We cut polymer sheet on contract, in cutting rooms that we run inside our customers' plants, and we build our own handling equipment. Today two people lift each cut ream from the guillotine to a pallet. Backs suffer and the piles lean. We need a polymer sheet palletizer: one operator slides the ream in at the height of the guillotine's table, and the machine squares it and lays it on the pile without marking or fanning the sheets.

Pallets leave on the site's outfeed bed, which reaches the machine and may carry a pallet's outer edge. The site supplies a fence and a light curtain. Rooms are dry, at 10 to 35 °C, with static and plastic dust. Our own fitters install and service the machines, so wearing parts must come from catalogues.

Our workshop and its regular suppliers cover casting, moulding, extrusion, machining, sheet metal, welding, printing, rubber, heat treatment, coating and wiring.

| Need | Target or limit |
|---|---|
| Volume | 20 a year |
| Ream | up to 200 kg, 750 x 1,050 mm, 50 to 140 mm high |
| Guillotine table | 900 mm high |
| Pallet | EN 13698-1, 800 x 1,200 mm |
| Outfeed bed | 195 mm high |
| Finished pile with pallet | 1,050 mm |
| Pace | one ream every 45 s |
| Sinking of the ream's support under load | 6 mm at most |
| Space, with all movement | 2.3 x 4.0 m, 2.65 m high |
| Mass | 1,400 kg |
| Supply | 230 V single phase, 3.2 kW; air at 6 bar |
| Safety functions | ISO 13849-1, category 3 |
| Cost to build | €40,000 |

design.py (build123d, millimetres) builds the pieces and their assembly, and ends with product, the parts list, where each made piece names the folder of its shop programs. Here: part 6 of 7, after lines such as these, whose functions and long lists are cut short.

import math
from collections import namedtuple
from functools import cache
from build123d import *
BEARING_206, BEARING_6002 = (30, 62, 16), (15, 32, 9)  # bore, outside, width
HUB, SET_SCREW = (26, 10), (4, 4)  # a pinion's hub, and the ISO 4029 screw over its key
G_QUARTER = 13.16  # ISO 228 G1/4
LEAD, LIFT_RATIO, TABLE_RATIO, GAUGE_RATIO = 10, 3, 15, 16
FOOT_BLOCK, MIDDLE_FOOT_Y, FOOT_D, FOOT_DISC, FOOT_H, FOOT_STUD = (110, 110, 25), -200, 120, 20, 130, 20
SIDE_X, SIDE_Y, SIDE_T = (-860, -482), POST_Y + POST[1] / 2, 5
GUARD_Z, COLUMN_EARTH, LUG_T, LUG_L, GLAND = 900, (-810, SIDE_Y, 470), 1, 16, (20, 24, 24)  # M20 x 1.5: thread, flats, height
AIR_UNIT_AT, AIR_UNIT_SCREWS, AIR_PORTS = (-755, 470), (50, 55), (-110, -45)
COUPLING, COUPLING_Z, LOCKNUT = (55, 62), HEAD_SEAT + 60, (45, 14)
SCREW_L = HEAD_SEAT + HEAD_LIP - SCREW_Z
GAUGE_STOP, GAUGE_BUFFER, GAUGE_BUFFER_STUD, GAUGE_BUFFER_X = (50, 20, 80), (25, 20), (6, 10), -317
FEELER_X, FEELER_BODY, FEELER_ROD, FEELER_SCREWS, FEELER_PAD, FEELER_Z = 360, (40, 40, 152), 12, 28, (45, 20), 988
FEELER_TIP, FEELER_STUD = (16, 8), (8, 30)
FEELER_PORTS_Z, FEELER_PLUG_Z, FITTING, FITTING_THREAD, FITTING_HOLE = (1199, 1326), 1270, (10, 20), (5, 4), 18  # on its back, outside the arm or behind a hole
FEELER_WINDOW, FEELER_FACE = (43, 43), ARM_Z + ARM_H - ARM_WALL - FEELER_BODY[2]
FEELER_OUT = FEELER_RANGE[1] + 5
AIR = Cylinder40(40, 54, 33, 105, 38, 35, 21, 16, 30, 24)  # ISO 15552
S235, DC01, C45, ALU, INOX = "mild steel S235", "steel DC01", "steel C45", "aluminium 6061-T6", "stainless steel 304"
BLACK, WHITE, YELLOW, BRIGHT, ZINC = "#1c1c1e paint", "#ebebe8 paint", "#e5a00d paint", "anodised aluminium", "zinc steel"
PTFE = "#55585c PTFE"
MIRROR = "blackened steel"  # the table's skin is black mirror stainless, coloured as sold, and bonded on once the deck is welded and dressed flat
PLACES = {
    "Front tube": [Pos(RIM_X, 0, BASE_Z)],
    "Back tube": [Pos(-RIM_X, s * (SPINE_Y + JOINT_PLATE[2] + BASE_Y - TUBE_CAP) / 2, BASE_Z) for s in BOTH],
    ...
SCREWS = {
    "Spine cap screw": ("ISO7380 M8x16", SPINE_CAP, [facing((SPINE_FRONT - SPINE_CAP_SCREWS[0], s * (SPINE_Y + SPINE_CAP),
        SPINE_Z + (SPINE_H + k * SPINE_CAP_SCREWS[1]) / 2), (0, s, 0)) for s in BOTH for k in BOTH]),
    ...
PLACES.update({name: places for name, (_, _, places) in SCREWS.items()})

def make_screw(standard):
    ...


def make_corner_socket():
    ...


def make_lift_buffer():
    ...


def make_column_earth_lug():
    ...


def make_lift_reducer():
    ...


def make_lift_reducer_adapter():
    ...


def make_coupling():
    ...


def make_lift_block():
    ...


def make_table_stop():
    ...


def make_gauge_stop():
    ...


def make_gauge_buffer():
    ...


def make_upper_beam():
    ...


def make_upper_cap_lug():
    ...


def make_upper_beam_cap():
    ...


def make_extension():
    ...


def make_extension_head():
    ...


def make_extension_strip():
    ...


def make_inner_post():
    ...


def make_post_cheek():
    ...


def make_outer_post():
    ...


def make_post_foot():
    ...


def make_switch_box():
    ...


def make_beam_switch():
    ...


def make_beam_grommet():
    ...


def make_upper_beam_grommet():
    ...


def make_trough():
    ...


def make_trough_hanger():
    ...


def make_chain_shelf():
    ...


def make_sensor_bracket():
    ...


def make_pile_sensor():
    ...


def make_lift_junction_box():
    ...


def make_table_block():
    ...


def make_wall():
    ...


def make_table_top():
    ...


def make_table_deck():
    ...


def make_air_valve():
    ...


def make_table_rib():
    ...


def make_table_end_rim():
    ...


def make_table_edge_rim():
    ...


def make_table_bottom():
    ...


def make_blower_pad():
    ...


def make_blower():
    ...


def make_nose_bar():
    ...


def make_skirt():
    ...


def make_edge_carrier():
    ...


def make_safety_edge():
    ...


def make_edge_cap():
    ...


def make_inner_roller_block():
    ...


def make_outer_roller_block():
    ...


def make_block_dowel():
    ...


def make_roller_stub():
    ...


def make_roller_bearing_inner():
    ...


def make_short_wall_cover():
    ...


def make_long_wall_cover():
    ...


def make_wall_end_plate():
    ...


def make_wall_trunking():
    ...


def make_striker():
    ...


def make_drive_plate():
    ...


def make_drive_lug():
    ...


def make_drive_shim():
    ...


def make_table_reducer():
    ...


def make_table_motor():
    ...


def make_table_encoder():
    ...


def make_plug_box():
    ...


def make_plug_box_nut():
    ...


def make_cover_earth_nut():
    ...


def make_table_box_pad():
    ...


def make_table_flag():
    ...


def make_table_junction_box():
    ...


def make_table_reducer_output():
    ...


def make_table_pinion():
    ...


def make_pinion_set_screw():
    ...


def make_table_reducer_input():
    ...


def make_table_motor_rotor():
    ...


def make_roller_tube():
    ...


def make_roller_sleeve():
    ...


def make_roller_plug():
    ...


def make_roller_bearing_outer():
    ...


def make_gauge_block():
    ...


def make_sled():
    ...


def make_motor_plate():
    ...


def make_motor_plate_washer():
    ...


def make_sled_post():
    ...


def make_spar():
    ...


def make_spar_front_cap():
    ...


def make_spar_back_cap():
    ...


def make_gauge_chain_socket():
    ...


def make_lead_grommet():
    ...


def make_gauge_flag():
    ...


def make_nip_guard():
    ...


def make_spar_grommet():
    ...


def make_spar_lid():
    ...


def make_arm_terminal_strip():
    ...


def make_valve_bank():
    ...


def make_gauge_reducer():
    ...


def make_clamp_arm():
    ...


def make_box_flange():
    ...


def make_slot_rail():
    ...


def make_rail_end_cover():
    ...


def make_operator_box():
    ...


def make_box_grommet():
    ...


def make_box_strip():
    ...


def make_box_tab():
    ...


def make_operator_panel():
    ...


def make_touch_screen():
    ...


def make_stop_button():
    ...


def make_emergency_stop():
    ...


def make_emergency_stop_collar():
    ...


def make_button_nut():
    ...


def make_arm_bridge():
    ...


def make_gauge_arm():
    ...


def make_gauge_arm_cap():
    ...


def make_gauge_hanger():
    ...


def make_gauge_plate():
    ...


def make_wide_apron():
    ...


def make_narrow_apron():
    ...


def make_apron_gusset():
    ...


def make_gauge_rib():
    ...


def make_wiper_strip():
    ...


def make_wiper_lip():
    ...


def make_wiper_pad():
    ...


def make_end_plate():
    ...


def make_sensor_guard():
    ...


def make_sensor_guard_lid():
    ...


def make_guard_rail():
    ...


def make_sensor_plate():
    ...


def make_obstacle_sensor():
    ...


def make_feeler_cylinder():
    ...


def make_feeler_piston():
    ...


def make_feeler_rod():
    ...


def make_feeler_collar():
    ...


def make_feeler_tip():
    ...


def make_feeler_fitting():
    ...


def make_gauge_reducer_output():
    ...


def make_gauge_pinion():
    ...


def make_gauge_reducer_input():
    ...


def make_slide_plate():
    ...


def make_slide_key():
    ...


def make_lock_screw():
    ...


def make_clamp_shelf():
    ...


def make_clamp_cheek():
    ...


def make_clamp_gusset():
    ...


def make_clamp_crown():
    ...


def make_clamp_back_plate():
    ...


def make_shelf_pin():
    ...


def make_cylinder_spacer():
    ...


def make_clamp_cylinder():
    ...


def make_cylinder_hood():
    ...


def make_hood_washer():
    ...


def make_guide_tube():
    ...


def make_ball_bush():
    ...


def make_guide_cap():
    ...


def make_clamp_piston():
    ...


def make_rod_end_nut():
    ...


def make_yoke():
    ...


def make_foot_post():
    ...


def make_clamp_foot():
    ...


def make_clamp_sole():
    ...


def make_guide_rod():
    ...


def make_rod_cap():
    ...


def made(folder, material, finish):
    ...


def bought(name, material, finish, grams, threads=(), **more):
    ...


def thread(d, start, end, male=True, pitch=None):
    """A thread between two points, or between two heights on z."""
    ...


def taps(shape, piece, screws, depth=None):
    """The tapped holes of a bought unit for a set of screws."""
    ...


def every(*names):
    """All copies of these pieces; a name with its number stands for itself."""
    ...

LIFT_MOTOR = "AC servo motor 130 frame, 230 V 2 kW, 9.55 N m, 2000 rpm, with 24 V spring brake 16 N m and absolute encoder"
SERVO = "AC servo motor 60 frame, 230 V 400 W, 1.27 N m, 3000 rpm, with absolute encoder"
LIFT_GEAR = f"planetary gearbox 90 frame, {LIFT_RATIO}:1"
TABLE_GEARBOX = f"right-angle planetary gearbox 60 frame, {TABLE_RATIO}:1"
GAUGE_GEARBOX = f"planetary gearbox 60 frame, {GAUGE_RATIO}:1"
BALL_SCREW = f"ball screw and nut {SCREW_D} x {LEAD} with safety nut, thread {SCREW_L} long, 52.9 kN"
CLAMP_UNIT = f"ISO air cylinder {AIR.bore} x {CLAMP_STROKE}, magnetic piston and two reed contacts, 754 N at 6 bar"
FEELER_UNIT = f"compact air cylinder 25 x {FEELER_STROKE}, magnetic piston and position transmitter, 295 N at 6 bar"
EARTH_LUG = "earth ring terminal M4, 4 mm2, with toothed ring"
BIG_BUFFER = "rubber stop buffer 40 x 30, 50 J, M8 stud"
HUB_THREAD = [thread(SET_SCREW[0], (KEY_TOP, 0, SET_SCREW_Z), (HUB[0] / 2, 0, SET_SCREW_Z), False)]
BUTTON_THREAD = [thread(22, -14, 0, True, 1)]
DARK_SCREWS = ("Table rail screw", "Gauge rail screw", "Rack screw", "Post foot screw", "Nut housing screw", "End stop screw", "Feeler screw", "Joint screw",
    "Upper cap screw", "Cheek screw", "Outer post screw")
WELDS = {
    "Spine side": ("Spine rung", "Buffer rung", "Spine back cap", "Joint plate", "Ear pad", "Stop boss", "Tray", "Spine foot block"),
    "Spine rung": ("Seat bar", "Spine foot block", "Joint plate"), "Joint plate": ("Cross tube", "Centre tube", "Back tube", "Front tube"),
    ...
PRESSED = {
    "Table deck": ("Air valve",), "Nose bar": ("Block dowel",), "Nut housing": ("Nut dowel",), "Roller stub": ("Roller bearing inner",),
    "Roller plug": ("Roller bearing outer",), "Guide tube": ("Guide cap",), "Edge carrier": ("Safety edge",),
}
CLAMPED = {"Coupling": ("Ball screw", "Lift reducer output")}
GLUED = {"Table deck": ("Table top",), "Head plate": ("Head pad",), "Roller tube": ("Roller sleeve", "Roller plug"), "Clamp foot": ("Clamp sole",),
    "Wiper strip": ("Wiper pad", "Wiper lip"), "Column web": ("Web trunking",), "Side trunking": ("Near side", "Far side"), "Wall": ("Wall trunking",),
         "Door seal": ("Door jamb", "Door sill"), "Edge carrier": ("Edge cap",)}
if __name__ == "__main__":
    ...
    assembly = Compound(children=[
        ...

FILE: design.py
        *[at * make_table_stop() for at in PLACES["Table stop"]],  # Table stop
        *[at * make_lift_buffer() for at in PLACES["Table buffer"]],  # Table buffer
        *[at * make_gauge_stop() for at in PLACES["Gauge stop"]],  # Gauge stop
        *[at * make_gauge_buffer() for at in PLACES["Gauge buffer"]],  # Gauge buffer
        *[at * make_upper_beam() for at in PLACES["Upper beam"]],  # Upper beam
        *[at * make_upper_cap_lug() for at in PLACES["Upper cap lug"]],  # Upper cap lug
        *[at * make_upper_beam_cap() for at in PLACES["Upper beam cap"]],  # Upper beam cap
        *[at * make_extension() for at in PLACES["Extension"]],  # Extension
        *[at * make_extension_head() for at in PLACES["Extension head"]],  # Extension head
        *[at * make_extension_strip() for at in PLACES["Extension strip"]],  # Extension strip
        *[at * make_inner_post() for at in PLACES["Inner post"]],  # Inner post
        *[at * make_post_cheek() for at in PLACES["Post cheek"]],  # Post cheek
        *[at * make_outer_post() for at in PLACES["Outer post"]],  # Outer post
        *[at * make_post_foot() for at in PLACES["Post foot"]],  # Post foot
        *[at * make_switch_box() for at in PLACES["Switch box"]],  # Switch box
        *[at * make_beam_switch() for at in PLACES["Beam switch"]],  # Beam switch
        *[at * make_beam_grommet() for at in PLACES["Beam grommet"]],  # Beam grommet
        *[at * make_upper_beam_grommet() for at in PLACES["Upper beam grommet"]],  # Upper beam grommet
        *[at * make_trough() for at in PLACES["Trough"]],  # Trough
        *[at * make_trough_hanger() for at in PLACES["Trough hanger"]],  # Trough hanger
        *[at * make_corner_socket() for at in PLACES["Lift chain socket"]],  # Lift chain socket
        *[at * make_gauge_chain_socket() for at in PLACES["Beam chain socket"]],  # Beam chain socket
        *[at * make_chain_shelf() for at in PLACES["Chain shelf"]],  # Chain shelf
        *[at * make_column_earth_lug() for at in PLACES["Lift earth lug"]],  # Lift earth lug
        *[at * make_sensor_bracket() for at in PLACES["Sensor bracket"]],  # Sensor bracket
        *[at * make_pile_sensor() for at in PLACES["Pile sensor"]],  # Pile sensor
        *[at * make_lift_junction_box() for at in PLACES["Lift junction box"]],  # Lift junction box
        *[at * make_table_block() for at in PLACES["Table block"]],  # Table block
        *[at * make_wall() for at in PLACES["Wall"]],  # Wall
        *[at * make_table_top() for at in PLACES["Table top"]],  # Table top
        *[at * make_table_deck() for at in PLACES["Table deck"]],  # Table deck
        *[at * make_air_valve() for at in PLACES["Air valve"]],  # Air valve
        *[at * make_table_rib() for at in PLACES["Table rib"]],  # Table rib
        *[at * make_table_end_rim() for at in PLACES["Table end rim"]],  # Table end rim
        *[at * make_table_edge_rim() for at in PLACES["Table edge rim"]],  # Table edge rim
        *[at * make_table_bottom() for at in PLACES["Table bottom"]],  # Table bottom
        *[at * make_blower_pad() for at in PLACES["Blower pad"]],  # Blower pad
        *[at * make_blower() for at in PLACES["Blower"]],  # Blower
        *[at * make_nose_bar() for at in PLACES["Nose bar"]],  # Nose bar
        *[at * make_skirt() for at in PLACES["Skirt"]],  # Skirt
        *[at * make_edge_carrier() for at in PLACES["Edge carrier"]],  # Edge carrier
        *[at * make_safety_edge() for at in PLACES["Safety edge"]],  # Safety edge
        *[at * make_edge_cap() for at in PLACES["Edge cap"]],  # Edge cap
        *[at * make_inner_roller_block() for at in PLACES["Inner roller block"]],  # Inner roller block
        *[at * make_outer_roller_block() for at in PLACES["Outer roller block"]],  # Outer roller block
        *[at * make_block_dowel() for at in PLACES["Block dowel"]],  # Block dowel
        *[at * make_roller_stub() for at in PLACES["Roller stub"]],  # Roller stub
        *[at * make_roller_bearing_inner() for at in PLACES["Roller bearing inner"]],  # Roller bearing inner
        *[at * make_short_wall_cover() for at in PLACES["Short wall cover"]],  # Short wall cover
        *[at * make_long_wall_cover() for at in PLACES["Long wall cover"]],  # Long wall cover
        *[at * make_wall_end_plate() for at in PLACES["Wall end plate"]],  # Wall end plate
        *[at * make_wall_trunking() for at in PLACES["Wall trunking"]],  # Wall trunking
        *[at * make_striker() for at in PLACES["Striker"]],  # Striker
        *[at * make_drive_plate() for at in PLACES["Drive plate"]],  # Drive plate
        *[at * make_drive_lug() for at in PLACES["Drive lug"]],  # Drive lug
        *[at * make_drive_shim() for at in PLACES["Drive shim"]],  # Drive shim
        *[at * make_table_reducer() for at in PLACES["Table reducer"]],  # Table reducer
        *[at * make_table_motor() for at in PLACES["Table motor"]],  # Table motor
        *[at * make_table_encoder() for at in PLACES["Table encoder"]],  # Table encoder
        *[at * make_plug_box() for at in PLACES["Plug box"]],  # Plug box
        *[at * make_plug_box_nut() for at in PLACES["Plug box nut"]],  # Plug box nut
        *[at * make_column_earth_lug() for at in PLACES["Cover earth lug"]],  # Cover earth lug
        *[at * make_cover_earth_nut() for at in PLACES["Cover earth nut"]],  # Cover earth nut
        *[at * make_table_box_pad() for at in PLACES["Table box pad"]],  # Table box pad
        *[at * make_column_earth_lug() for at in PLACES["Table earth lug"]],  # Table earth lug
        *[at * make_table_flag() for at in PLACES["Table flag"]],  # Table flag
        *[at * make_corner_socket() for at in PLACES["Table chain socket"]],  # Table chain socket
        *[at * make_table_junction_box() for at in PLACES["Table junction box"]],  # Table junction box
        *[at * make_table_reducer_output() for at in PLACES["Table reducer output"]],  # Table reducer output
        *[at * make_table_pinion() for at in PLACES["Table pinion"]],  # Table pinion
        *[at * make_pinion_set_screw() for at in PLACES["Pinion set screw"]],  # Pinion set screw
        *[at * make_table_reducer_input() for at in PLACES["Table reducer input"]],  # Table reducer input
        *[at * make_table_motor_rotor() for at in PLACES["Table motor rotor"]],  # Table motor rotor
        *[at * make_roller_tube() for at in PLACES["Roller tube"]],  # Roller tube
        *[at * make_roller_sleeve() for at in PLACES["Roller sleeve"]],  # Roller sleeve
        *[at * make_roller_plug() for at in PLACES["Roller plug"]],  # Roller plug
        *[at * make_roller_bearing_outer() for at in PLACES["Roller bearing outer"]],  # Roller bearing outer
        *[at * make_gauge_block() for at in PLACES["Gauge block"]],  # Gauge block
        *[at * make_sled() for at in PLACES["Sled"]],  # Sled
        *[at * make_motor_plate() for at in PLACES["Motor plate"]],  # Motor plate
        *[at * make_motor_plate_washer() for at in PLACES["Motor plate washer"]],  # Motor plate washer
        *[at * make_sled_post() for at in PLACES["Sled post"]],  # Sled post
        *[at * make_spar() for at in PLACES["Spar"]],  # Spar
        *[at * make_spar_front_cap() for at in PLACES["Spar front cap"]],  # Spar front cap
        *[at * make_spar_back_cap() for at in PLACES["Spar back cap"]],  # Spar back cap
        *[at * make_gauge_chain_socket() for at in PLACES["Gauge chain socket"]],  # Gauge chain socket
        *[at * make_lead_grommet() for at in PLACES["Lead grommet"]],  # Lead grommet
        *[at * make_gauge_flag() for at in PLACES["Gauge flag"]],  # Gauge flag
        *[at * make_nip_guard() for at in PLACES["Nip guard"]],  # Nip guard
        *[at * make_column_earth_lug() for at in PLACES["Gauge earth lug"]],  # Gauge earth lug
        *[at * make_spar_grommet() for at in PLACES["Spar grommet"]],  # Spar grommet
        *[at * make_spar_lid() for at in PLACES["Spar lid"]],  # Spar lid
        *[at * make_arm_terminal_strip() for at in PLACES["Arm terminal strip"]],  # Arm terminal strip
        *[at * make_valve_bank() for at in PLACES["Valve bank"]],  # Valve bank
        *[at * make_gauge_reducer() for at in PLACES["Gauge reducer"]],  # Gauge reducer
        *[at * make_table_motor() for at in PLACES["Gauge motor"]],  # Gauge motor
        *[at * make_table_encoder() for at in PLACES["Gauge encoder"]],  # Gauge encoder
        *[at * make_clamp_arm() for at in PLACES["Clamp arm"]],  # Clamp arm
        *[at * make_box_flange() for at in PLACES["Box flange"]],  # Box flange
        *[at * make_slot_rail() for at in PLACES["Slot rail"]],  # Slot rail
        *[at * make_rail_end_cover() for at in PLACES["Rail end cover"]],  # Rail end cover
        *[at * make_operator_box() for at in PLACES["Operator box"]],  # Operator box
        *[at * make_box_grommet() for at in PLACES["Box grommet"]],  # Box grommet
        *[at * make_box_strip() for at in PLACES["Box strip"]],  # Box strip
        *[at * make_box_tab() for at in PLACES["Box tab"]],  # Box tab
        *[at * make_operator_panel() for at in PLACES["Operator panel"]],  # Operator panel
        *[at * make_touch_screen() for at in PLACES["Touch screen"]],  # Touch screen
        *[at * make_stop_button() for at in PLACES["Stop button"]],  # Stop button
        *[at * make_stop_button() for at in PLACES["Start button"]],  # Start button
        *[at * make_emergency_stop() for at in PLACES["Emergency stop"]],  # Emergency stop
        *[at * make_emergency_stop_collar() for at in PLACES["Emergency stop collar"]],  # Emergency stop collar
        *[at * make_button_nut() for at in PLACES["Button nut"]],  # Button nut
        *[at * make_arm_bridge() for at in PLACES["Arm bridge"]],  # Arm bridge
        *[at * make_gauge_arm() for at in PLACES["Gauge arm"]],  # Gauge arm
        *[at * make_gauge_arm_cap() for at in PLACES["Gauge arm cap"]],  # Gauge arm cap
        *[at * make_gauge_hanger() for at in PLACES["Gauge hanger"]],  # Gauge hanger
        *[at * make_gauge_plate() for at in PLACES["Gauge plate"]],  # Gauge plate
        *[at * make_wide_apron() for at in PLACES["Wide apron"]],  # Wide apron
        *[at * make_narrow_apron() for at in PLACES["Narrow apron"]],  # Narrow apron
        *[at * make_apron_gusset() for at in PLACES["Apron gusset"]],  # Apron gusset
        *[at * make_gauge_rib() for at in PLACES["Gauge rib"]],  # Gauge rib
        *[at * make_wiper_strip() for at in PLACES["Wiper strip"]],  # Wiper strip
        *[at * make_wiper_lip() for at in PLACES["Wiper lip"]],  # Wiper lip
        *[at * make_wiper_pad() for at in PLACES["Wiper pad"]],  # Wiper pad
        *[at * make_end_plate() for at in PLACES["End plate"]],  # End plate
        *[at * make_sensor_guard() for at in PLACES["Sensor guard"]],  # Sensor guard
        *[at * make_sensor_guard_lid() for at in PLACES["Sensor guard lid"]],  # Sensor guard lid
        *[at * make_guard_rail() for at in PLACES["Guard rail"]],  # Guard rail
        *[at * make_sensor_plate() for at in PLACES["Sensor plate"]],  # Sensor plate
        *[at * make_obstacle_sensor() for at in PLACES["Obstacle sensor"]],  # Obstacle sensor
        *[at * make_feeler_cylinder() for at in PLACES["Feeler cylinder"]],  # Feeler cylinder
        *[at * make_feeler_piston() for at in PLACES["Feeler piston"]],  # Feeler piston
        *[at * make_feeler_rod() for at in PLACES["Feeler rod"]],  # Feeler rod
        *[at * make_feeler_collar() for at in PLACES["Feeler collar"]],  # Feeler collar
        *[at * make_feeler_tip() for at in PLACES["Feeler tip"]],  # Feeler tip
        *[at * make_feeler_fitting() for at in PLACES["Feeler fitting"]],  # Feeler fitting
        *[at * make_gauge_reducer_output() for at in PLACES["Gauge reducer output"]],  # Gauge reducer output
        *[at * make_gauge_pinion() for at in PLACES["Gauge pinion"]],  # Gauge pinion
        *[at * make_gauge_reducer_input() for at in PLACES["Gauge reducer input"]],  # Gauge reducer input
        *[at * make_table_motor_rotor() for at in PLACES["Gauge motor rotor"]],  # Gauge motor rotor
        *[at * make_slide_plate() for at in PLACES["Slide plate"]],  # Slide plate
        *[at * make_slide_key() for at in PLACES["Slide key"]],  # Slide key
        *[at * make_lock_screw() for at in PLACES["Lock screw"]],  # Lock screw
        *[at * make_clamp_shelf() for at in PLACES["Clamp shelf"]],  # Clamp shelf
        *[at * make_clamp_cheek() for at in PLACES["Clamp cheek"]],  # Clamp cheek
        *[at * make_clamp_gusset() for at in PLACES["Clamp gusset"]],  # Clamp gusset
        *[at * make_clamp_crown() for at in PLACES["Clamp crown"]],  # Clamp crown
        *[at * make_clamp_back_plate() for at in PLACES["Clamp back plate"]],  # Clamp back plate
        *[at * make_shelf_pin() for at in PLACES["Shelf pin"]],  # Shelf pin
        *[at * make_cylinder_spacer() for at in PLACES["Cylinder spacer"]],  # Cylinder spacer
        *[at * make_clamp_cylinder() for at in PLACES["Clamp cylinder"]],  # Clamp cylinder
        *[at * make_cylinder_hood() for at in PLACES["Cylinder hood"]],  # Cylinder hood
        *[at * make_hood_washer() for at in PLACES["Hood washer"]],  # Hood washer
        *[at * make_guide_tube() for at in PLACES["Guide tube"]],  # Guide tube
        *[at * make_ball_bush() for at in PLACES["Ball bush"]],  # Ball bush
        *[at * make_guide_cap() for at in PLACES["Guide cap"]],  # Guide cap
        *[at * make_clamp_piston() for at in PLACES["Clamp piston"]],  # Clamp piston
        *[at * make_rod_end_nut() for at in PLACES["Rod end nut"]],  # Rod end nut
        *[at * make_yoke() for at in PLACES["Yoke"]],  # Yoke
        *[at * make_foot_post() for at in PLACES["Foot post"]],  # Foot post
        *[at * make_clamp_foot() for at in PLACES["Clamp foot"]],  # Clamp foot
        *[at * make_clamp_sole() for at in PLACES["Clamp sole"]],  # Clamp sole
        *[at * make_guide_rod() for at in PLACES["Guide rod"]],  # Guide rod
        *[at * make_rod_cap() for at in PLACES["Rod cap"]],  # Rod cap
        *[at * make_screw(SCREWS["Spine cap screw"][0]) for at in PLACES["Spine cap screw"]],  # Spine cap screw
        *[at * make_screw(SCREWS["Joint screw"][0]) for at in PLACES["Joint screw"]],  # Joint screw
        *[at * make_screw(SCREWS["Tab screw"][0]) for at in PLACES["Tab screw"]],  # Tab screw
        *[at * make_screw(SCREWS["Tie screw"][0]) for at in PLACES["Tie screw"]],  # Tie screw
        *[at * make_screw(SCREWS["Pallet stop screw"][0]) for at in PLACES["Pallet stop screw"]],  # Pallet stop screw
        *[at * make_screw(SCREWS["Buffer bar screw"][0]) for at in PLACES["Buffer bar screw"]],  # Buffer bar screw
        *[at * make_screw(SCREWS["Column bolt"][0]) for at in PLACES["Column bolt"]],  # Column bolt
        *[at * make_screw(SCREWS["Ear bolt"][0]) for at in PLACES["Ear bolt"]],  # Ear bolt
        *[at * make_screw(SCREWS["Lift rail screw"][0]) for at in PLACES["Lift rail screw"]],  # Lift rail screw
        *[at * make_screw(SCREWS["Vent screw"][0]) for at in PLACES["Vent screw"]],  # Vent screw
        *[at * make_screw(SCREWS["Switch rail screw"][0]) for at in PLACES["Switch rail screw"]],  # Switch rail screw
        *[at * make_screw(SCREWS["Fixed switch screw"][0]) for at in PLACES["Fixed switch screw"]],  # Fixed switch screw
        *[at * make_screw(SCREWS["Air unit screw"][0]) for at in PLACES["Air unit screw"]],  # Air unit screw
        *[at * make_screw(SCREWS["Door screw"][0]) for at in PLACES["Door screw"]],  # Door screw
        *[at * make_screw(SCREWS["Exhaust screw"][0]) for at in PLACES["Exhaust screw"]],  # Exhaust screw
        *[at * make_screw(SCREWS["Door earth screw"][0]) for at in PLACES["Door earth screw"]],  # Door earth screw
        *[at * make_screw(SCREWS["Backplate screw"][0]) for at in PLACES["Backplate screw"]],  # Backplate screw
        *[at * make_screw(SCREWS["Cabinet screw"][0]) for at in PLACES["Cabinet screw"]],  # Cabinet screw
        *[at * make_screw(SCREWS["Service screw"][0]) for at in PLACES["Service screw"]],  # Service screw
        *[at * make_screw(SCREWS["Fan screw"][0]) for at in PLACES["Fan screw"]],  # Fan screw
        *[at * make_screw(SCREWS["Column earth screw"][0]) for at in PLACES["Column earth screw"]],  # Column earth screw
        *[at * make_screw(SCREWS["Foot housing screw"][0]) for at in PLACES["Foot housing screw"]],  # Foot housing screw
        *[at * make_screw(SCREWS["Bearing cover screw"][0]) for at in PLACES["Bearing cover screw"]],  # Bearing cover screw
        *[at * make_screw(SCREWS["Head bolt"][0]) for at in PLACES["Head bolt"]],  # Head bolt
        *[at * make_screw(SCREWS["Lift reducer screw"][0]) for at in PLACES["Lift reducer screw"]],  # Lift reducer screw
        *[at * make_screw(SCREWS["Lift motor screw"][0]) for at in PLACES["Lift motor screw"]],  # Lift motor screw
        *[at * make_screw(SCREWS["Coupling screw"][0]) for at in PLACES["Coupling screw"]],  # Coupling screw
        *[at * make_screw(SCREWS["Ball nut screw"][0]) for at in PLACES["Ball nut screw"]],  # Ball nut screw
        *[at * make_screw(SCREWS["Nut housing screw"][0]) for at in PLACES["Nut housing screw"]],  # Nut housing screw
        *[at * make_screw(SCREWS["Lift block screw"][0]) for at in PLACES["Lift block screw"]],  # Lift block screw
        *[at * make_screw(SCREWS["Beam cap screw"][0]) for at in PLACES["Beam cap screw"]],  # Beam cap screw
        *[at * make_screw(SCREWS["Table rail screw"][0]) for at in PLACES["Table rail screw"]],  # Table rail screw
        *[at * make_screw(SCREWS["Gauge rail screw"][0]) for at in PLACES["Gauge rail screw"]],  # Gauge rail screw
        *[at * make_screw(SCREWS["Rack screw"][0]) for at in PLACES["Rack screw"]],  # Rack screw
        *[at * make_screw(SCREWS["End stop screw"][0]) for at in PLACES["End stop screw"]],  # End stop screw
        *[at * make_screw(SCREWS["Upper cap screw"][0]) for at in PLACES["Upper cap screw"]],  # Upper cap screw
        *[at * make_screw(SCREWS["Frame plug"][0]) for at in PLACES["Frame plug"]],  # Frame plug
        *[at * make_screw(SCREWS["Switch box screw"][0]) for at in PLACES["Switch box screw"]],  # Switch box screw
        *[at * make_screw(SCREWS["Extension strip screw"][0]) for at in PLACES["Extension strip screw"]],  # Extension strip screw
        *[at * make_screw(SCREWS["Inner post screw"][0]) for at in PLACES["Inner post screw"]],  # Inner post screw
        *[at * make_screw(SCREWS["Cheek screw"][0]) for at in PLACES["Cheek screw"]],  # Cheek screw
        *[at * make_screw(SCREWS["Outer post screw"][0]) for at in PLACES["Outer post screw"]],  # Outer post screw
        *[at * make_screw(SCREWS["Post foot screw"][0]) for at in PLACES["Post foot screw"]],  # Post foot screw
        *[at * make_screw(SCREWS["Beam switch screw"][0]) for at in PLACES["Beam switch screw"]],  # Beam switch screw
        *[at * make_screw(SCREWS["Lift earth screw"][0]) for at in PLACES["Lift earth screw"]],  # Lift earth screw
        *[at * make_screw(SCREWS["Sensor bracket screw"][0]) for at in PLACES["Sensor bracket screw"]],  # Sensor bracket screw
        *[at * make_screw(SCREWS["Pile sensor screw"][0]) for at in PLACES["Pile sensor screw"]],  # Pile sensor screw
        *[at * make_screw(SCREWS["Lift box screw"][0]) for at in PLACES["Lift box screw"]],  # Lift box screw
        *[at * make_screw(SCREWS["Table block screw"][0]) for at in PLACES["Table block screw"]],  # Table block screw
        *[at * make_screw(SCREWS["Blower screw"][0]) for at in PLACES["Blower screw"]],  # Blower screw
        *[at * make_screw(SCREWS["Edge screw"][0]) for at in PLACES["Edge screw"]],  # Edge screw
        *[at * make_screw(SCREWS["Inner block screw"][0]) for at in PLACES["Inner block screw"]],  # Inner block screw
        *[at * make_screw(SCREWS["Inner block plug"][0]) for at in PLACES["Inner block plug"]],  # Inner block plug
        *[at * make_screw(SCREWS["Inner stub screw"][0]) for at in PLACES["Inner stub screw"]],  # Inner stub screw
        *[at * make_screw(SCREWS["Outer block screw"][0]) for at in PLACES["Outer block screw"]],  # Outer block screw
        *[at * make_screw(SCREWS["Outer stub screw"][0]) for at in PLACES["Outer stub screw"]],  # Outer stub screw
        *[at * make_screw(SCREWS["Wall cover screw"][0]) for at in PLACES["Wall cover screw"]],  # Wall cover screw
        *[at * make_screw(SCREWS["Wall end screw"][0]) for at in PLACES["Wall end screw"]],  # Wall end screw
        *[at * make_screw(SCREWS["Drive lug screw"][0]) for at in PLACES["Drive lug screw"]],  # Drive lug screw
        *[at * make_screw(SCREWS["Table reducer screw"][0]) for at in PLACES["Table reducer screw"]],  # Table reducer screw
        *[at * make_screw(SCREWS["Table motor screw"][0]) for at in PLACES["Table motor screw"]],  # Table motor screw
        *[at * make_screw(SCREWS["Plug box screw"][0]) for at in PLACES["Plug box screw"]],  # Plug box screw
        *[at * make_screw(SCREWS["Cover earth screw"][0]) for at in PLACES["Cover earth screw"]],  # Cover earth screw
        *[at * make_screw(SCREWS["Table earth screw"][0]) for at in PLACES["Table earth screw"]],  # Table earth screw
        *[at * make_screw(SCREWS["Table box screw"][0]) for at in PLACES["Table box screw"]],  # Table box screw
        *[at * make_screw(SCREWS["Gauge block screw"][0]) for at in PLACES["Gauge block screw"]],  # Gauge block screw
        *[at * make_screw(SCREWS["Motor plate screw"][0]) for at in PLACES["Motor plate screw"]],  # Motor plate screw
        *[at * make_screw(SCREWS["Nip guard screw"][0]) for at in PLACES["Nip guard screw"]],  # Nip guard screw
        *[at * make_screw(SCREWS["Gauge reducer screw"][0]) for at in PLACES["Gauge reducer screw"]],  # Gauge reducer screw
        *[at * make_screw(SCREWS["Gauge earth screw"][0]) for at in PLACES["Gauge earth screw"]],  # Gauge earth screw
        *[at * make_screw(SCREWS["Spar lid screw"][0]) for at in PLACES["Spar lid screw"]],  # Spar lid screw
        *[at * make_screw(SCREWS["Arm strip screw"][0]) for at in PLACES["Arm strip screw"]],  # Arm strip screw
        *[at * make_screw(SCREWS["Valve bank screw"][0]) for at in PLACES["Valve bank screw"]],  # Valve bank screw
        *[at * make_screw(SCREWS["Gauge motor screw"][0]) for at in PLACES["Gauge motor screw"]],  # Gauge motor screw
        *[at * make_screw(SCREWS["Slot rail screw"][0]) for at in PLACES["Slot rail screw"]],  # Slot rail screw
        *[at * make_screw(SCREWS["Setting stop"][0]) for at in PLACES["Setting stop"]],  # Setting stop
        *[at * make_screw(SCREWS["Rail end screw"][0]) for at in PLACES["Rail end screw"]],  # Rail end screw
        *[at * make_screw(SCREWS["Box screw"][0]) for at in PLACES["Box screw"]],  # Box screw
        *[at * make_screw(SCREWS["Panel screw"][0]) for at in PLACES["Panel screw"]],  # Panel screw
        *[at * make_screw(SCREWS["Screen screw"][0]) for at in PLACES["Screen screw"]],  # Screen screw
        *[at * make_screw(SCREWS["Apron screw"][0]) for at in PLACES["Apron screw"]],  # Apron screw
        *[at * make_screw(SCREWS["Gauge screw"][0]) for at in PLACES["Gauge screw"]],  # Gauge screw
        *[at * make_screw(SCREWS["Wiper screw"][0]) for at in PLACES["Wiper screw"]],  # Wiper screw
        *[at * make_screw(SCREWS["End plate screw"][0]) for at in PLACES["End plate screw"]],  # End plate screw
        *[at * make_screw(SCREWS["Obstacle sensor screw"][0]) for at in PLACES["Obstacle sensor screw"]],  # Obstacle sensor screw
        *[at * make_screw(SCREWS["Feeler screw"][0]) for at in PLACES["Feeler screw"]],  # Feeler screw
        *[at * make_screw(SCREWS["Slide key screw"][0]) for at in PLACES["Slide key screw"]],  # Slide key screw
        *[at * make_screw(SCREWS["Back plate screw"][0]) for at in PLACES["Back plate screw"]],  # Back plate screw
        *[at * make_screw(SCREWS["Shelf pin screw"][0]) for at in PLACES["Shelf pin screw"]],  # Shelf pin screw
        *[at * make_screw(SCREWS["Cylinder screw"][0]) for at in PLACES["Cylinder screw"]],  # Cylinder screw
        *[at * make_screw(SCREWS["Hood screw"][0]) for at in PLACES["Hood screw"]],  # Hood screw
        *[at * make_screw(SCREWS["Guide screw"][0]) for at in PLACES["Guide screw"]],  # Guide screw
        *[at * make_screw(SCREWS["Yoke screw"][0]) for at in PLACES["Yoke screw"]],  # Yoke screw
        *[at * make_screw(SCREWS["Clamp foot screw"][0]) for at in PLACES["Clamp foot screw"]],  # Clamp foot screw
        *[at * make_screw(SCREWS["Rod cap screw"][0]) for at in PLACES["Rod cap screw"]],  # Rod cap screw
    ])

    pieces = {
        "Front tube": made("front_tube", S235, BLACK),
        "Back tube": made("back_tube", S235, BLACK),
        "End tube": made("end_tube", S235, BLACK),
        "Cross tube": made("cross_tube", S235, BLACK),
        "Centre tube": made("centre_tube", S235, BLACK),
        "Joint plate": made("joint_plate", S235, BLACK),
        "Tube cap": made("tube_cap", S235, BLACK),
        "Corner socket": made("corner_socket", S235, BLACK),
        "Spine side": made("spine_side", S235, BLACK),
        "Spine rung": made("spine_rung", S235, BLACK),
        "Buffer rung": made("buffer_rung", S235, BLACK),
        "Spine back cap": made("spine_back_cap", S235, BLACK),
        "Spine front cap": made("spine_front_cap", S235, BLACK),
        "Nut plate": made("nut_plate", S235, BLACK),
        "Seat bar": made("seat_bar", S235, BLACK),
        "Ear pad": made("ear_pad", S235, BLACK),
        "Tray": made("tray", S235, BLACK),
        "Foot tab": made("foot_tab", S235, BLACK),
        "Tie plate": made("tie_plate", S235, BLACK),
        "Foot block": made("foot_block", S235, BLACK),
        "Spine foot block": made("spine_foot_block", S235, BLACK),
        "Levelling foot": bought("machine levelling foot M20 x 90, steel base 120, 2000 kg", "steel", "blackened steel", 2300, [thread(FOOT_STUD, 42, FOOT_H)]),
        "Foot lock nut": {"bought": "ISO4035 M20"},
        "Stop boss": made("stop_boss", S235, BLACK),
        "Pallet stop": made("pallet_stop", S235, BLACK),
        "Buffer bar": made("buffer_bar", S235, YELLOW),
        "Buffer post": made("buffer_post", S235, YELLOW),
        "Buffer cap": made("buffer_cap", S235, YELLOW),
        "Lift buffer": bought(BIG_BUFFER, "rubber NR", "black rubber", 70, [thread(8, -20, 0)]),
        "Column foot": made("column_foot", S235, WHITE),
        "Column post": made("column_post", S235, WHITE),
        "Lift rail pad": made("lift_rail_pad", S235, WHITE),
        "Near side": made("near_side", S235, WHITE),
        "Far side": made("far_side", S235, WHITE),
        "Column web": made("column_web", S235, WHITE),
        "Cabinet roof": made("cabinet_roof", S235, WHITE),
        "Door jamb": made("door_jamb", S235, WHITE),
        "Door sill": made("door_sill", S235, WHITE),
        "Hinge pin": bought("pin half of a weld-on lift-off hinge 14 x 100", S235, WHITE, 85),
        "Ear washer": bought("heavy washer DIN7349 17", "steel", ZINC, 48),
        "Backplate boss": made("stop_boss", S235, WHITE),
        "Near bracket": made("near_bracket", S235, YELLOW),
        "Far bracket": made("far_bracket", S235, YELLOW),
        "Bracket web": made("bracket_web", S235, YELLOW),
        "Bracket sole": made("bracket_sole", S235, YELLOW),
        "Post tie": made("post_tie", S235, YELLOW),
        "Side tie": made("side_tie", S235, YELLOW),
        "Head plate": made("head_plate", S235, YELLOW),
        "Head pad": made("head_pad", "rubber NBR", "black rubber"),
        "Eye boss": made("eye_boss", S235, YELLOW),
        "Lifting eye": bought("eye bolt DIN580 M16, 700 kg, steel C15E, zinc-plated", "forged steel C15E", ZINC, 280, [thread(16, -27, 0)]),
        "Lift rail": bought("profile rail 45, 1872 long", "bearing steel", "ground steel", 19500),
        "Vent plate": made("vent_plate", INOX, "brushed stainless steel"),
        "Switch rail": made("switch_rail", "aluminium 6063-T6", BRIGHT),
        "Fixed switch": bought("inductive proximity switch 40 x 16 x 14, 24 V PNP, 8 mm", "PBT", "light grey plastic", 30),
        "Switch terminal block": bought("covered terminal block 40 x 16 x 14, 5 ways", "PBT", "light grey plastic", 15),
        "Pallet sensor": bought("diffuse photoelectric sensor 40 x 16 x 14, side window, 24 V, 600 mm", "PBT", "black plastic", 20),
        "Air unit": bought("air filter regulator G1/4 with gauge and shut-off valve, 10 bar", "aluminium", "light grey paint", 750,
            [thread(G_QUARTER, (x, -15, 35), (x, -3, 35), False, 1.337) for x in AIR_PORTS]),
        "Air coupler": bought("quick coupler G1/4", "acetal", "#1f78b4 plastic", 45, [thread(G_QUARTER, -9, 0, True, 1.337)]),
        "Web trunking": bought("self-adhesive cable trunking 25 x 16, 650 long", "PVC", "black plastic", 90),
        "Side trunking": bought("self-adhesive cable trunking 25 x 16, 330 long", "PVC", "black plastic", 45),
        "Cabinet door": made("cabinet_door", DC01, WHITE),
        "Door seal": bought("self-adhesive foam door seal 8 x 4.5", "foam EPDM", "black rubber", 30),
        "Door lug": made("door_lug", S235, WHITE),
        "Hinge socket": bought("socket half of a weld-on lift-off hinge 14 x 100", S235, WHITE, 60),
        "Exhaust filter": bought("exhaust grille 120 x 12 with filter mat, IP54", "PBT", "grey plastic", 110),
        "Door earth lug": bought(EARTH_LUG, "copper", "tin", 1),
        "Door nut": {"bought": "ISO4032 M4"},
        "Backplate": made("backplate", "galvanised steel DX51D", ZINC),
        "Lift drive": bought("servo amplifier 230 V 2 kW, 12 A, 36 A peak, with brake output and safe torque off", "PC-ABS", "dark grey plastic", 2700),
        "Axis drive": bought("servo amplifier 230 V 400 W, 2.8 A, 9 A peak, with safe torque off", "PC-ABS", "dark grey plastic", 1000),
        "Brake resistor": bought("braking resistor 40 ohm 400 W, aluminium housed", "aluminium", BRIGHT, 650),
        "Controller": bought("programmable controller 24 V 12 W, 24 inputs, 16 outputs, 3 axes", "PC-ABS", "grey plastic", 550),
        "Safety relay": bought("configurable safety relay 24 V 5 W, six two-channel inputs for contacts or OSSD, instant and delayed outputs, PL e", "PA6",
            "yellow plastic", 330),
        "Edge relay": bought("evaluating relay for an 8k2 safety edge, 24 V 2 W, two safety contacts, PL d", "PA6", "yellow plastic", 180),
        "Power supply": bought("enclosed power supply 230 V to 24 V 5 A", "aluminium", BRIGHT, 600),
        "Breaker": bought("circuit breaker, 2 poles, 230 V C25", "PA6", "white plastic", 240),
        "Branch breaker": bought("circuit breaker, 2 poles, 230 V C6", "PA6", "white plastic", 230),
        "Axis breaker": bought("circuit breaker, 2 poles, 230 V C10", "PA6", "white plastic", 230),
        "Blower relay": bought("motor relay 230 V 6 A, coil 24 V", "PA6", "grey plastic", 150),
        "Contactor": bought("contactor 230 V 32 A, coil 24 V, with auxiliary and mirror contact", "PA6", "grey plastic", 520),
        "Terminal strip": bought("terminal strip, 20 ways, 32 A, with earth terminals", "PA6", "grey plastic", 320),
        "Mains inlet": bought("IEC 60309 wall inlet 230 V 32 A", "PA6", "blue plastic", 380),
        "Main switch": bought("enclosed isolator switch 230 V 32 A", "PC", "grey plastic", 300),
        "Guard socket": bought("heavy-duty socket, 24 poles, 24 V, for door switch, light curtain and outside control station", "aluminium", "grey paint", 420),
        "Dump valve": bought("monitored 3/2 solenoid dump valve G1/4 with soft start, 24 V 3 W, vents when off", "aluminium", "grey paint", 650),
        "Filter fan": bought("guarded filter fan 120 x 38, 24 V 5 W", "PBT", "grey plastic", 330),
        "Cable gland": bought("short-thread brass gland M20 x 1.5 x 5 for tapped walls, with clamping seal for cable 7 to 13", "nickel-plated brass",
            "nickel", 40, [thread(GLAND[0], -SIDE_T, 0, True, 1.5)]),
        "Column earth lug": bought(EARTH_LUG, "copper", "tin", 1),
        "Side grommet": bought("rubber grommet, hole 25, panel 5, bore 18", "rubber EPDM", "black rubber", 6),
        "Web grommet": bought("rubber grommet, hole 30, panel 3, bore 23", "rubber EPDM", "black rubber", 7),
        "Foot housing": made("foot_housing", S235, YELLOW),
        "Foot bearing outer": bought("deep groove ball bearing 6206-2RS", "bearing steel", "ground steel", 135),
        "Foot housing washer": bought("heavy washer DIN7349 8.4", "steel", ZINC, 9),
        "Head washer": bought("heavy washer DIN7349 10.5", "steel", ZINC, 13),
        "Bearing block": made("bearing_block", C45, "blackened steel"),
        "Thrust bearing outer": bought("angular contact ball bearing 7206-B-2RS", "bearing steel", "ground steel", 135),
        "Bearing cover": made("bearing_cover", C45, "blackened steel"),
        "Coupling housing": made("coupling_housing", ALU, BLACK),
        "Lift reducer": bought(LIFT_GEAR, "aluminium", BRIGHT, 1900, taps(make_lift_reducer(), "Lift reducer", "Lift reducer screw")),
        "Lift reducer adapter": bought(LIFT_GEAR, "aluminium", BLACK, 900, taps(make_lift_reducer_adapter(), "Lift reducer adapter", "Lift motor screw")),
        "Lift motor": bought(LIFT_MOTOR, "aluminium", BLACK, 8000),
        "Lift motor rotor": bought(LIFT_MOTOR, "steel", "bright steel", 2800),
        "Lift reducer input": bought(LIFT_GEAR, "steel", "bright steel", 350),
        "Lift reducer output": bought(LIFT_GEAR, "steel", "bright steel", 450),
        "Coupling": bought("keyed clamping coupling 55 x 62, bores 22 and 20, 60 N m", "aluminium", BRIGHT, 330, taps(make_coupling(), "Coupling", "Coupling screw")),
        "Ball screw": bought(BALL_SCREW, "bearing steel", "bright steel", 15300, [thread(BEARING_206[0], SCREW_L + 30, SCREW_L + 48, True, 1.5)]),
        "Foot bearing inner": bought("deep groove ball bearing 6206-2RS", "bearing steel", "ground steel", 65),
        "Circlip": bought("external circlip DIN471 30 x 1.5", "spring steel", "blackened steel", 3, flexible=True),
        "Thrust bearing inner": bought("angular contact ball bearing 7206-B-2RS", "bearing steel", "ground steel", 65),
        "Locknut": bought("precision locknut M30 x 1.5", "steel", "blackened steel", 90, [thread(BEARING_206[0], 0, LOCKNUT[1], False, 1.5)]),
        "Ball nut": bought(BALL_SCREW, "bearing steel", "grey steel", 1470),
        "Safety nut": bought(BALL_SCREW, "bronze", "bronze", 380),
        "Nut housing": made("nut_housing", S235, "blackened steel"),
        "Nut dowel": {"bought": "ISO2338 10x30"},
        "Lift block": bought("profile rail carriage 45, long, 94.5 kN", "bearing steel", "ground steel", 3610,
            taps(make_lift_block(), "Lift block", "Lift block screw", 17)),
        "Carriage": made("carriage", S235, BLACK),
        "Carriage stiffener": made("carriage_stiffener", S235, BLACK),
        "Switch flag": made("switch_flag", S235, BLACK),
        "Main beam": made("main_beam", S235, BLACK),
        "Cap lug": made("cap_lug", S235, BLACK),
        "Beam cap": made("beam_cap", S235, BLACK),
        "Lower rail pad": made("lower_rail_pad", S235, BLACK),
        "Upper rail pad": made("upper_rail_pad", S235, BLACK),
        "Deck": made("deck", S235, BLACK),
        "Rack pad": made("rack_pad", S235, BLACK),
        "Table rail": bought("profile rail 30, 2950 long", "bearing steel", "ground steel", 13200),
        "Gauge rail": bought("profile rail 30, 1760 long", "bearing steel", "blackened steel", 7870),
        "Table rack": bought("gear rack module 2, 20 x 20 x 1600, hardened", "hardened steel C45", "blackened steel", 4450),
        "Gauge rack": bought("gear rack module 2, 20 x 20 x 1300, hardened", "hardened steel C45", "blackened steel", 3610),
        "End stop": made("end_stop", S235, "blackened steel"),
        "Table stop": made("table_stop", S235, BLACK),
        "Table buffer": bought(BIG_BUFFER, "rubber NR", "black rubber", 70, [thread(8, -20, 0)]),
        "Gauge stop": made("gauge_stop", S235, BLACK),
        "Gauge buffer": bought("rubber stop buffer 25 x 20, 10 J, M6 stud", "rubber NR", "black rubber", 20, [thread(GAUGE_BUFFER_STUD[0], -GAUGE_BUFFER_STUD[1], 0)]),
        "Upper beam": made("upper_beam", S235, BLACK),
        "Upper cap lug": made("upper_cap_lug", S235, BLACK),
        "Upper beam cap": made("upper_beam_cap", S235, BLACK),
        "Extension": made("extension", S235, BLACK),
        "Extension head": made("extension_head", S235, BLACK),
        "Extension strip": made("extension_strip", ALU, BRIGHT),
        "Inner post": made("inner_post", S235, BLACK),
        "Post cheek": made("post_cheek", S235, BLACK),
        "Outer post": made("outer_post", S235, BLACK),
        "Post foot": made("post_foot", S235, BLACK),
        "Switch box": bought("sensor junction box 96 x 20 x 33, four ports, with angled plug", "PBT", "grey plastic", 90),
        "Beam switch": bought("flush inductive proximity switch 40 x 16 x 10, 24 V PNP, 4 mm, in two frequencies", "PBT", "light grey plastic", 22),
        "Beam grommet": bought("rubber grommet, hole 13, panel 8, bore 6", "rubber EPDM", "black rubber", 1.7),
        "Upper beam grommet": bought("rubber grommet, hole 13, panel 6, bore 6", "rubber EPDM", "black rubber", 1.5),
        "Trough": made("trough", S235, BLACK),
        "Trough hanger": made("trough_hanger", S235, BLACK),
        "Lift chain socket": made("corner_socket", S235, BLACK),
        "Beam chain socket": made("gauge_chain_socket", S235, BLACK),
        "Chain shelf": made("chain_shelf", S235, BLACK),
        "Lift earth lug": bought(EARTH_LUG, "copper", "tin", 1),
        "Sensor bracket": made("sensor_bracket", ALU, BRIGHT),
        "Pile sensor": bought("flat laser distance sensor 24 V, 1500 mm, swivelling side window", "PBT", "black plastic", 45),
        "Lift junction box": bought("junction box 200 x 120 x 60 with terminals and cable glands", "PC", "grey plastic", 900),
        "Table block": bought("profile rail carriage 30, long, 47.3 kN", "bearing steel", "ground steel", 1160,
            taps(make_table_block(), "Table block", "Table block screw", 12)),
        "Wall": made("wall", S235, BLACK),
        "Table top": made("table_top", INOX, MIRROR),
        "Table deck": made("table_deck", S235, BLACK),
        "Air valve": bought("air table ball valve 16, sprung ball, knurled press-in bush", "nickel-plated brass", "chrome", 18),
        "Table rib": made("table_rib", S235, BLACK),
        "Table end rim": made("table_end_rim", S235, BLACK),
        "Table edge rim": made("table_edge_rim", S235, BLACK),
        "Table bottom": made("table_bottom", S235, BLACK),
        "Blower pad": made("blower_pad", S235, BLACK),
        "Blower": bought("brushless through-flow blower 146 x 130, 230 V 250 W, 20000 rpm, 70 mbar, with outlet flange and inlet mat", "aluminium", "dark grey paint", 2700),
        "Nose bar": made("nose_bar", S235, "#2c2d30 paint"),
        "Skirt": made("skirt", S235, "#2c2d30 paint"),

        "Edge carrier": bought("aluminium carrier rail 26 x 15 for a safety edge", "aluminium", BRIGHT, 1150),
        "Safety edge": bought("safety edge switch 20 x 35, 8k2, 24 V", "rubber EPDM", "black rubber", 900),
        "Edge cap": bought("end cap for a carrier rail 26 x 15", "PA6", "white plastic", 4),
        "Inner roller block": made("inner_roller_block", ALU, BLACK),
        "Outer roller block": made("outer_roller_block", ALU, BRIGHT),
        "Block dowel": {"bought": "ISO2338 5x16"},
        "Roller stub": made("roller_stub", C45, "blackened steel"),
        "Roller bearing inner": {"bought": "BEARING 6002"},
        "Short wall cover": made("short_wall_cover", S235, BLACK),
        "Long wall cover": made("long_wall_cover", S235, BLACK),
        "Wall end plate": made("wall_end_plate", S235, BLACK),
        "Wall trunking": bought("self-adhesive cable trunking 25 x 16, 940 long", "PVC", "black plastic", 130),
        "Striker": made("striker", S235, BLACK),
        "Drive plate": made("drive_plate", S235, BLACK),
        "Drive lug": made("drive_lug", S235, BLACK),
        "Drive shim": made("drive_shim", INOX, "brushed stainless steel"),
        "Table reducer": bought(TABLE_GEARBOX, "aluminium", BLACK, 1250,
            taps(make_table_reducer(), "Table reducer", "Table reducer screw") + taps(make_table_reducer(), "Table reducer", "Table motor screw", 12)),
        "Table motor": bought(SERVO, "aluminium", BRIGHT, 800),
        "Table encoder": bought(SERVO, "PBT", "black plastic", 100),
        "Plug box": bought("connector block for motor and encoder leads", "aluminium", BRIGHT, 90),
        "Plug box nut": {"bought": "ISO4032 M4"},
        "Cover earth lug": bought(EARTH_LUG, "copper", "tin", 1),
        "Cover earth nut": {"bought": "ISO4032 M4"},
        "Table box pad": made("table_box_pad", S235, BLACK),
        "Table earth lug": bought(EARTH_LUG, "copper", "tin", 1),
        "Table flag": made("table_flag", S235, BLACK),
        "Table chain socket": made("corner_socket", S235, BLACK),
        "Table junction box": bought("junction box 110 x 36 x 40 with terminals and cable glands", "PC", "grey plastic", 220),
        "Table reducer output": bought(TABLE_GEARBOX, "steel", "bright steel", 300),
        "Table pinion": bought("spur pinion module 2, 20 teeth, bore 14 with keyway and tapped hub, hardened", "hardened steel C45", "blackened steel", 195, HUB_THREAD),
        "Pinion set screw": bought("cup point set screw ISO4029 M4x4", "steel", "blackened steel", 0.3, [thread(SET_SCREW[0], 0, SET_SCREW[1])]),
        "Table reducer input": bought(TABLE_GEARBOX, "steel", "bright steel", 150),
        "Table motor rotor": bought(SERVO, "steel", "bright steel", 400),
        "Roller tube": made("roller_tube", S235, ZINC),
        "Roller sleeve": made("roller_sleeve", "PVC", "#7fd0c8 plastic"),
        "Roller plug": made("roller_plug", ALU, "aluminium"),
        "Roller bearing outer": {"bought": "BEARING 6002"},
        "Gauge block": bought("profile rail carriage 30, long, 47.3 kN", "bearing steel", "blackened steel", 1160,
            taps(make_gauge_block(), "Gauge block", "Gauge block screw", 12)),
        "Sled": made("sled", S235, BLACK),
        "Motor plate": made("motor_plate", S235, BLACK),
        "Motor plate washer": {"bought": "ISO7089 M8"},
        "Sled post": made("sled_post", S235, BLACK),
        "Spar": made("spar", S235, BLACK),
        "Spar front cap": made("spar_front_cap", S235, BLACK),
        "Spar back cap": made("spar_back_cap", S235, BLACK),
        "Gauge chain socket": made("gauge_chain_socket", S235, BLACK),
        "Lead grommet": bought("rubber grommet, hole 13, panel 4, bore 6", "rubber EPDM", "black rubber", 1.3),
        "Gauge flag": made("gauge_flag", S235, BLACK),
        "Nip guard": made("nip_guard", S235, BLACK),
        "Gauge earth lug": bought(EARTH_LUG, "copper", "tin", 1),
        "Spar grommet": bought("rubber grommet, hole 30, panel 4, bore 23", "rubber EPDM", "black rubber", 5),
        "Spar lid": made("spar_lid", S235, BLACK),
        "Arm terminal strip": bought("terminal strip, 24 ways, 10 A", "PA6", "grey plastic", 110),
        "Valve bank": bought("valve bank, two 5/2 solenoid valves 24 V 2 W with flow controls and sensor inputs", "aluminium", "grey paint", 320),
        "Gauge reducer": bought(GAUGE_GEARBOX, "aluminium", BLACK, 750,
            taps(make_gauge_reducer(), "Gauge reducer", "Gauge reducer screw") + taps(make_gauge_reducer(), "Gauge reducer", "Gauge motor screw", 12)),
        "Gauge motor": bought(SERVO, "aluminium", BRIGHT, 800),
        "Gauge encoder": bought(SERVO, "PBT", "black plastic", 100),
        "Clamp arm": made("clamp_arm", S235, BLACK),
        "Box flange": made("box_flange", S235, BLACK),
        "Slot rail": made("slot_rail", "aluminium 6063-T6", BRIGHT),
        "Rail end cover": made("rail_end_cover", DC01, WHITE),
        "Operator box": made("operator_box", DC01, WHITE),
        "Box grommet": bought("rubber grommet, hole 30, panel 1.5, bore 23", "rubber EPDM", "black rubber", 4),
        "Box strip": made("box_strip", S235, WHITE),
        "Box tab": made("box_tab", S235, WHITE),
        "Operator panel": made("operator_panel", DC01, WHITE),
        "Touch screen": bought("7 inch touch screen panel 24 V 8 W", "PC-ABS", "#2b2d30 plastic", 600, taps(make_touch_screen(), "Touch screen", "Screen screw")),
        "Stop button": bought("industrial push button 22 mm, momentary, 1 NC, 24 V", "PA6", "#8c2a20 plastic", 40, BUTTON_THREAD),
        "Start button": bought("industrial push button 22 mm, momentary, 1 NO, 24 V", "PA6", "#0c8a4c plastic", 40, BUTTON_THREAD),
        "Emergency stop": bought("emergency stop switch 22 mm, 36 mm head, twist release, 2 NC", "PA6", "#d0202a plastic", 55, BUTTON_THREAD),
        "Emergency stop collar": bought("yellow collar for a 22 mm mushroom head", "PA6", "#e8a810 plastic", 10),
        "Button nut": bought("panel nut M22 x 1", "PA6", "black plastic", 3, [thread(22, 0, 8, False, 1)]),
        "Arm bridge": made("arm_bridge", S235, BLACK),
        "Gauge arm": made("gauge_arm", S235, BLACK),
        "Gauge arm cap": made("gauge_arm_cap", S235, BLACK),
        "Gauge hanger": made("gauge_hanger", S235, BLACK),
        "Gauge plate": made("gauge_plate", ALU, "grey anodised aluminium"),
        "Wide apron": made("wide_apron", INOX, "brushed stainless steel"),
        "Narrow apron": made("narrow_apron", INOX, "brushed stainless steel"),
        "Apron gusset": made("apron_gusset", INOX, "brushed stainless steel"),
        "Gauge rib": made("gauge_rib", ALU, BRIGHT),
        "Wiper strip": made("wiper_strip", "PVC", "black plastic"),
        "Wiper lip": bought("self-adhesive felt strip 10 x 3, 668 long", "felt", "black felt", 6),
        "Wiper pad": made("wiper_pad", "PVC", "#1c5fb0 plastic"),
        "End plate": made("end_plate", S235, WHITE),
        "Sensor guard": made("sensor_guard", S235, WHITE),
        "Sensor guard lid": made("sensor_guard_lid", S235, WHITE),
        "Guard rail": made("guard_rail", S235, WHITE),
        "Sensor plate": made("sensor_plate", S235, WHITE),
        "Obstacle sensor": bought("photoelectric sensor 24 V with 18 mm nose", "PBT", "black plastic", 40),
        "Feeler cylinder": bought(FEELER_UNIT, "aluminium", BRIGHT, 430, taps(make_feeler_cylinder(), "Feeler cylinder", "Feeler screw")
            + [thread(FITTING_THREAD[0], *[(0, FEELER_BODY[1] / 2 - y, z - FEELER_FACE) for y in (0, FITTING_THREAD[1] + 2)], False) for z in FEELER_PORTS_Z]),
        "Feeler piston": bought(FEELER_UNIT, "steel", "chrome", 165, [thread(8, -FEELER_OUT - 14, -FEELER_OUT)]),
        "Feeler rod": made("feeler_rod", INOX, "bright steel"),
        "Feeler collar": made("feeler_collar", ALU, BLACK),
        "Feeler tip": bought("stainless rest button 16 x 8 with polished flat face, stud M8 x 30", "stainless steel", "bright steel", 24,
            [thread(FEELER_STUD[0], 0, FEELER_STUD[1])]),
        "Feeler fitting": bought("push-in fitting M5 for tube 4", "nickel-plated brass", "nickel", 10, [thread(FITTING_THREAD[0], -FITTING_THREAD[1], 0)]),
        "Gauge reducer output": bought(GAUGE_GEARBOX, "steel", "bright steel", 150),
        "Gauge pinion": bought("spur pinion module 2, 16 teeth, bore 14 with keyway and tapped hub, hardened", "hardened steel C45", "blackened steel", 125, HUB_THREAD),
        "Gauge reducer input": bought(GAUGE_GEARBOX, "steel", "bright steel", 120),
        "Gauge motor rotor": bought(SERVO, "steel", "bright steel", 400),
        "Slide plate": made("slide_plate", ALU, PTFE),
        "Slide key": made("slide_key", C45, PTFE),
        "Lock screw": bought("knurled clamping screw M10 with brass tip, grip 22 x 45", "stainless steel", "bright steel", 120, [thread(10, 0, 20)]),
        "Clamp shelf": made("clamp_shelf", S235, WHITE),
        "Clamp cheek": made("clamp_cheek", S235, WHITE),
        "Clamp gusset": made("clamp_gusset", S235, WHITE),
        "Clamp crown": made("clamp_crown", S235, WHITE),
        "Clamp back plate": made("clamp_back_plate", S235, WHITE),
        "Shelf pin": made("shelf_pin", INOX, "bright steel"),
        "Cylinder spacer": made("cylinder_spacer", ALU, "aluminium"),
        "Clamp cylinder": bought(CLAMP_UNIT, "aluminium", BRIGHT, 910, taps(make_clamp_cylinder(), "Clamp cylinder", "Cylinder screw",
            16) + taps(make_clamp_cylinder(), "Clamp cylinder", "Hood screw", 16)),
        "Cylinder hood": made("cylinder_hood", "PA12", "white plastic"),
        "Hood washer": {"bought": "ISO7089 M6"},
        "Guide tube": made("guide_tube", ALU, BLACK),
        "Ball bush": bought("linear ball bush 25 x 40 x 112, long, 1560 N", "bearing steel", "ground steel", 440),
        "Guide cap": made("guide_cap", ALU, "aluminium"),
        "Clamp piston": bought(CLAMP_UNIT, "chromed steel C45", "chrome", 490, [thread(12, -AIR.thread, 0, True, 1.25)]),
        "Rod end nut": {"bought": "ISO4035 M12x1.25"},
        "Yoke": made("yoke", ALU, BRIGHT),
        "Foot post": made("foot_post", ALU, "aluminium"),
        "Clamp foot": made("clamp_foot", ALU, BLACK),
        "Clamp sole": bought("self-adhesive felt pad 100 x 100 x 5", "felt", "black felt", 15),
        "Guide rod": made("guide_rod", "hardened shaft steel", "ground steel"),
        "Rod cap": made("rod_cap", ALU, "aluminium"),
        **{name: {"bought": standard, "finish": "blackened steel" if name in DARK_SCREWS else ZINC} for name, (standard, _, _) in SCREWS.items()},
    }
    bodies = {
        "ground": every("Front tube"),
        "lift rotor": every("Lift motor rotor", "Lift reducer input"),
        "lift screw": every("Lift reducer output", "Coupling", "Ball screw", "Foot bearing inner", "Circlip", "Thrust bearing inner", "Locknut", "Coupling screw"),
        "lift": every("Ball nut", "Safety nut", "Nut housing", "Nut dowel", "Lift block", "Carriage", "Carriage stiffener", "Switch flag", "Main beam", "Cap lug",
            "Beam cap", "Lower rail pad", "Upper rail pad", "Deck", "Rack pad", "Table rail", "Gauge rail", "Table rack", "Gauge rack", "End stop", "Table stop",
            "Table buffer", "Gauge stop", "Gauge buffer", "Upper beam", "Upper cap lug", "Upper beam cap", "Extension", "Extension head", "Extension strip",
            "Inner post", "Post cheek", "Outer post", "Post foot", "Switch box", "Beam switch", "Beam grommet", "Upper beam grommet", "Trough", "Trough hanger",
            "Lift chain socket", "Beam chain socket", "Chain shelf", "Lift earth lug", "Sensor bracket", "Pile sensor", "Lift junction box", "Ball nut screw", "Nut housing screw",
            "Lift block screw", "Beam cap screw", "Table rail screw", "Gauge rail screw", "Rack screw", "End stop screw", "Upper cap screw", "Frame plug",
            "Switch box screw", "Extension strip screw", "Inner post screw", "Cheek screw", "Outer post screw", "Post foot screw", "Beam switch screw",
            "Lift earth screw", "Sensor bracket screw", "Pile sensor screw", "Lift box screw"),
        "table": every("Table block", "Wall", "Table top", "Table deck", "Air valve", "Table rib", "Table end rim", "Table edge rim", "Table bottom", "Blower pad",
            "Blower", "Nose bar", "Skirt", "Edge carrier", "Safety edge", "Edge cap", "Inner roller block", "Outer roller block", "Block dowel", "Roller stub",
            "Roller bearing inner", "Short wall cover", "Long wall cover", "Wall end plate", "Wall trunking", "Striker", "Drive plate", "Drive lug", "Drive shim",
            "Table reducer", "Table motor", "Table encoder", "Plug box", "Plug box nut", "Cover earth lug", "Cover earth nut", "Table box pad", "Table earth lug",
            "Table flag", "Table chain socket", "Table junction box", "Table block screw", "Blower screw", "Edge screw", "Inner block screw", "Inner block plug",
            "Inner stub screw", "Outer block screw", "Outer stub screw", "Wall cover screw", "Wall end screw", "Drive lug screw", "Table reducer screw",
            "Table motor screw", "Plug box screw", "Cover earth screw", "Table earth screw", "Table box screw"),
        "table pinion": every("Table reducer output", "Table pinion", "Pinion set screw-1"),
        "table rotor": every("Table reducer input", "Table motor rotor"),
        "roller": every("Roller tube", "Roller sleeve", "Roller plug", "Roller bearing outer"),
        "gauge": every("Gauge block", "Sled", "Motor plate", "Motor plate washer", "Sled post", "Spar", "Spar front cap", "Spar back cap", "Gauge chain socket",
            "Lead grommet", "Gauge flag", "Nip guard", "Gauge earth lug", "Spar grommet", "Spar lid", "Arm terminal strip", "Valve bank", "Gauge reducer", "Gauge motor",
            "Gauge encoder", "Clamp arm", "Box flange", "Slot rail", "Rail end cover", "Operator box", "Box grommet", "Box strip", "Box tab", "Operator panel",
            "Touch screen", "Stop button", "Start button", "Emergency stop", "Emergency stop collar", "Button nut", "Arm bridge", "Gauge arm", "Gauge arm cap",
            "Gauge hanger", "Gauge plate", "Wide apron", "Narrow apron", "Apron gusset", "Gauge rib", "Wiper strip", "Wiper lip", "Wiper pad", "End plate",
            "Sensor guard", "Sensor guard lid", "Guard rail", "Sensor plate", "Obstacle sensor", "Feeler cylinder", "Feeler fitting", "Gauge block screw",
            "Motor plate screw", "Nip guard screw", "Gauge reducer screw", "Gauge earth screw", "Spar lid screw", "Arm strip screw", "Valve bank screw",
            "Gauge motor screw", "Slot rail screw", "Setting stop", "Rail end screw", "Box screw", "Panel screw", "Screen screw", "Apron screw", "Gauge screw",
            "Wiper screw", "End plate screw", "Obstacle sensor screw", "Feeler screw"),
        "feeler": every("Feeler piston", "Feeler rod", "Feeler collar", "Feeler tip"),
        "gauge pinion": every("Gauge reducer output", "Gauge pinion", "Pinion set screw-2"),
        "gauge rotor": every("Gauge reducer input", "Gauge motor rotor"),
        "clamp head": every("Slide plate", "Slide key", "Lock screw", "Clamp shelf", "Clamp cheek", "Clamp gusset", "Clamp crown", "Clamp back plate", "Shelf pin",
            "Cylinder spacer", "Clamp cylinder", "Cylinder hood", "Hood washer", "Guide tube", "Ball bush", "Guide cap", "Slide key screw", "Back plate screw",
            "Shelf pin screw", "Cylinder screw", "Hood screw", "Guide screw"),
        "clamp foot": every("Clamp piston", "Rod end nut", "Yoke", "Foot post", "Clamp foot", "Clamp sole", "Guide rod", "Rod cap", "Yoke screw", "Clamp foot screw",
            "Rod cap screw"),
    }

    shapes = dict(zip(every(*PLACES), assembly.children))
    box_of = cache(lambda copy: shapes[copy].bounding_box())

    def touch(a, b):
        shared = [min(p, q) - max(u, v) for p, q, u, v in zip(box_of(a).max, box_of(b).max, box_of(a).min, box_of(b).min)]
        return min(shared) > -0.01 and sorted(shared)[1] > 1

    lead_radius = LEAD / (2 * math.pi)
    product = {
        "name": "Polymer sheet palletizer",
        "yearly": 20,
        "pieces": pieces,
        "bodies": bodies,
        "joins": [[a, b, how] for how, table in (("weld", WELDS), ("press", PRESSED), ("clamp", CLAMPED), ("glue", GLUED))
                  for piece, others in table.items() for a in every(piece) for b in every(*others) if touch(a, b)],
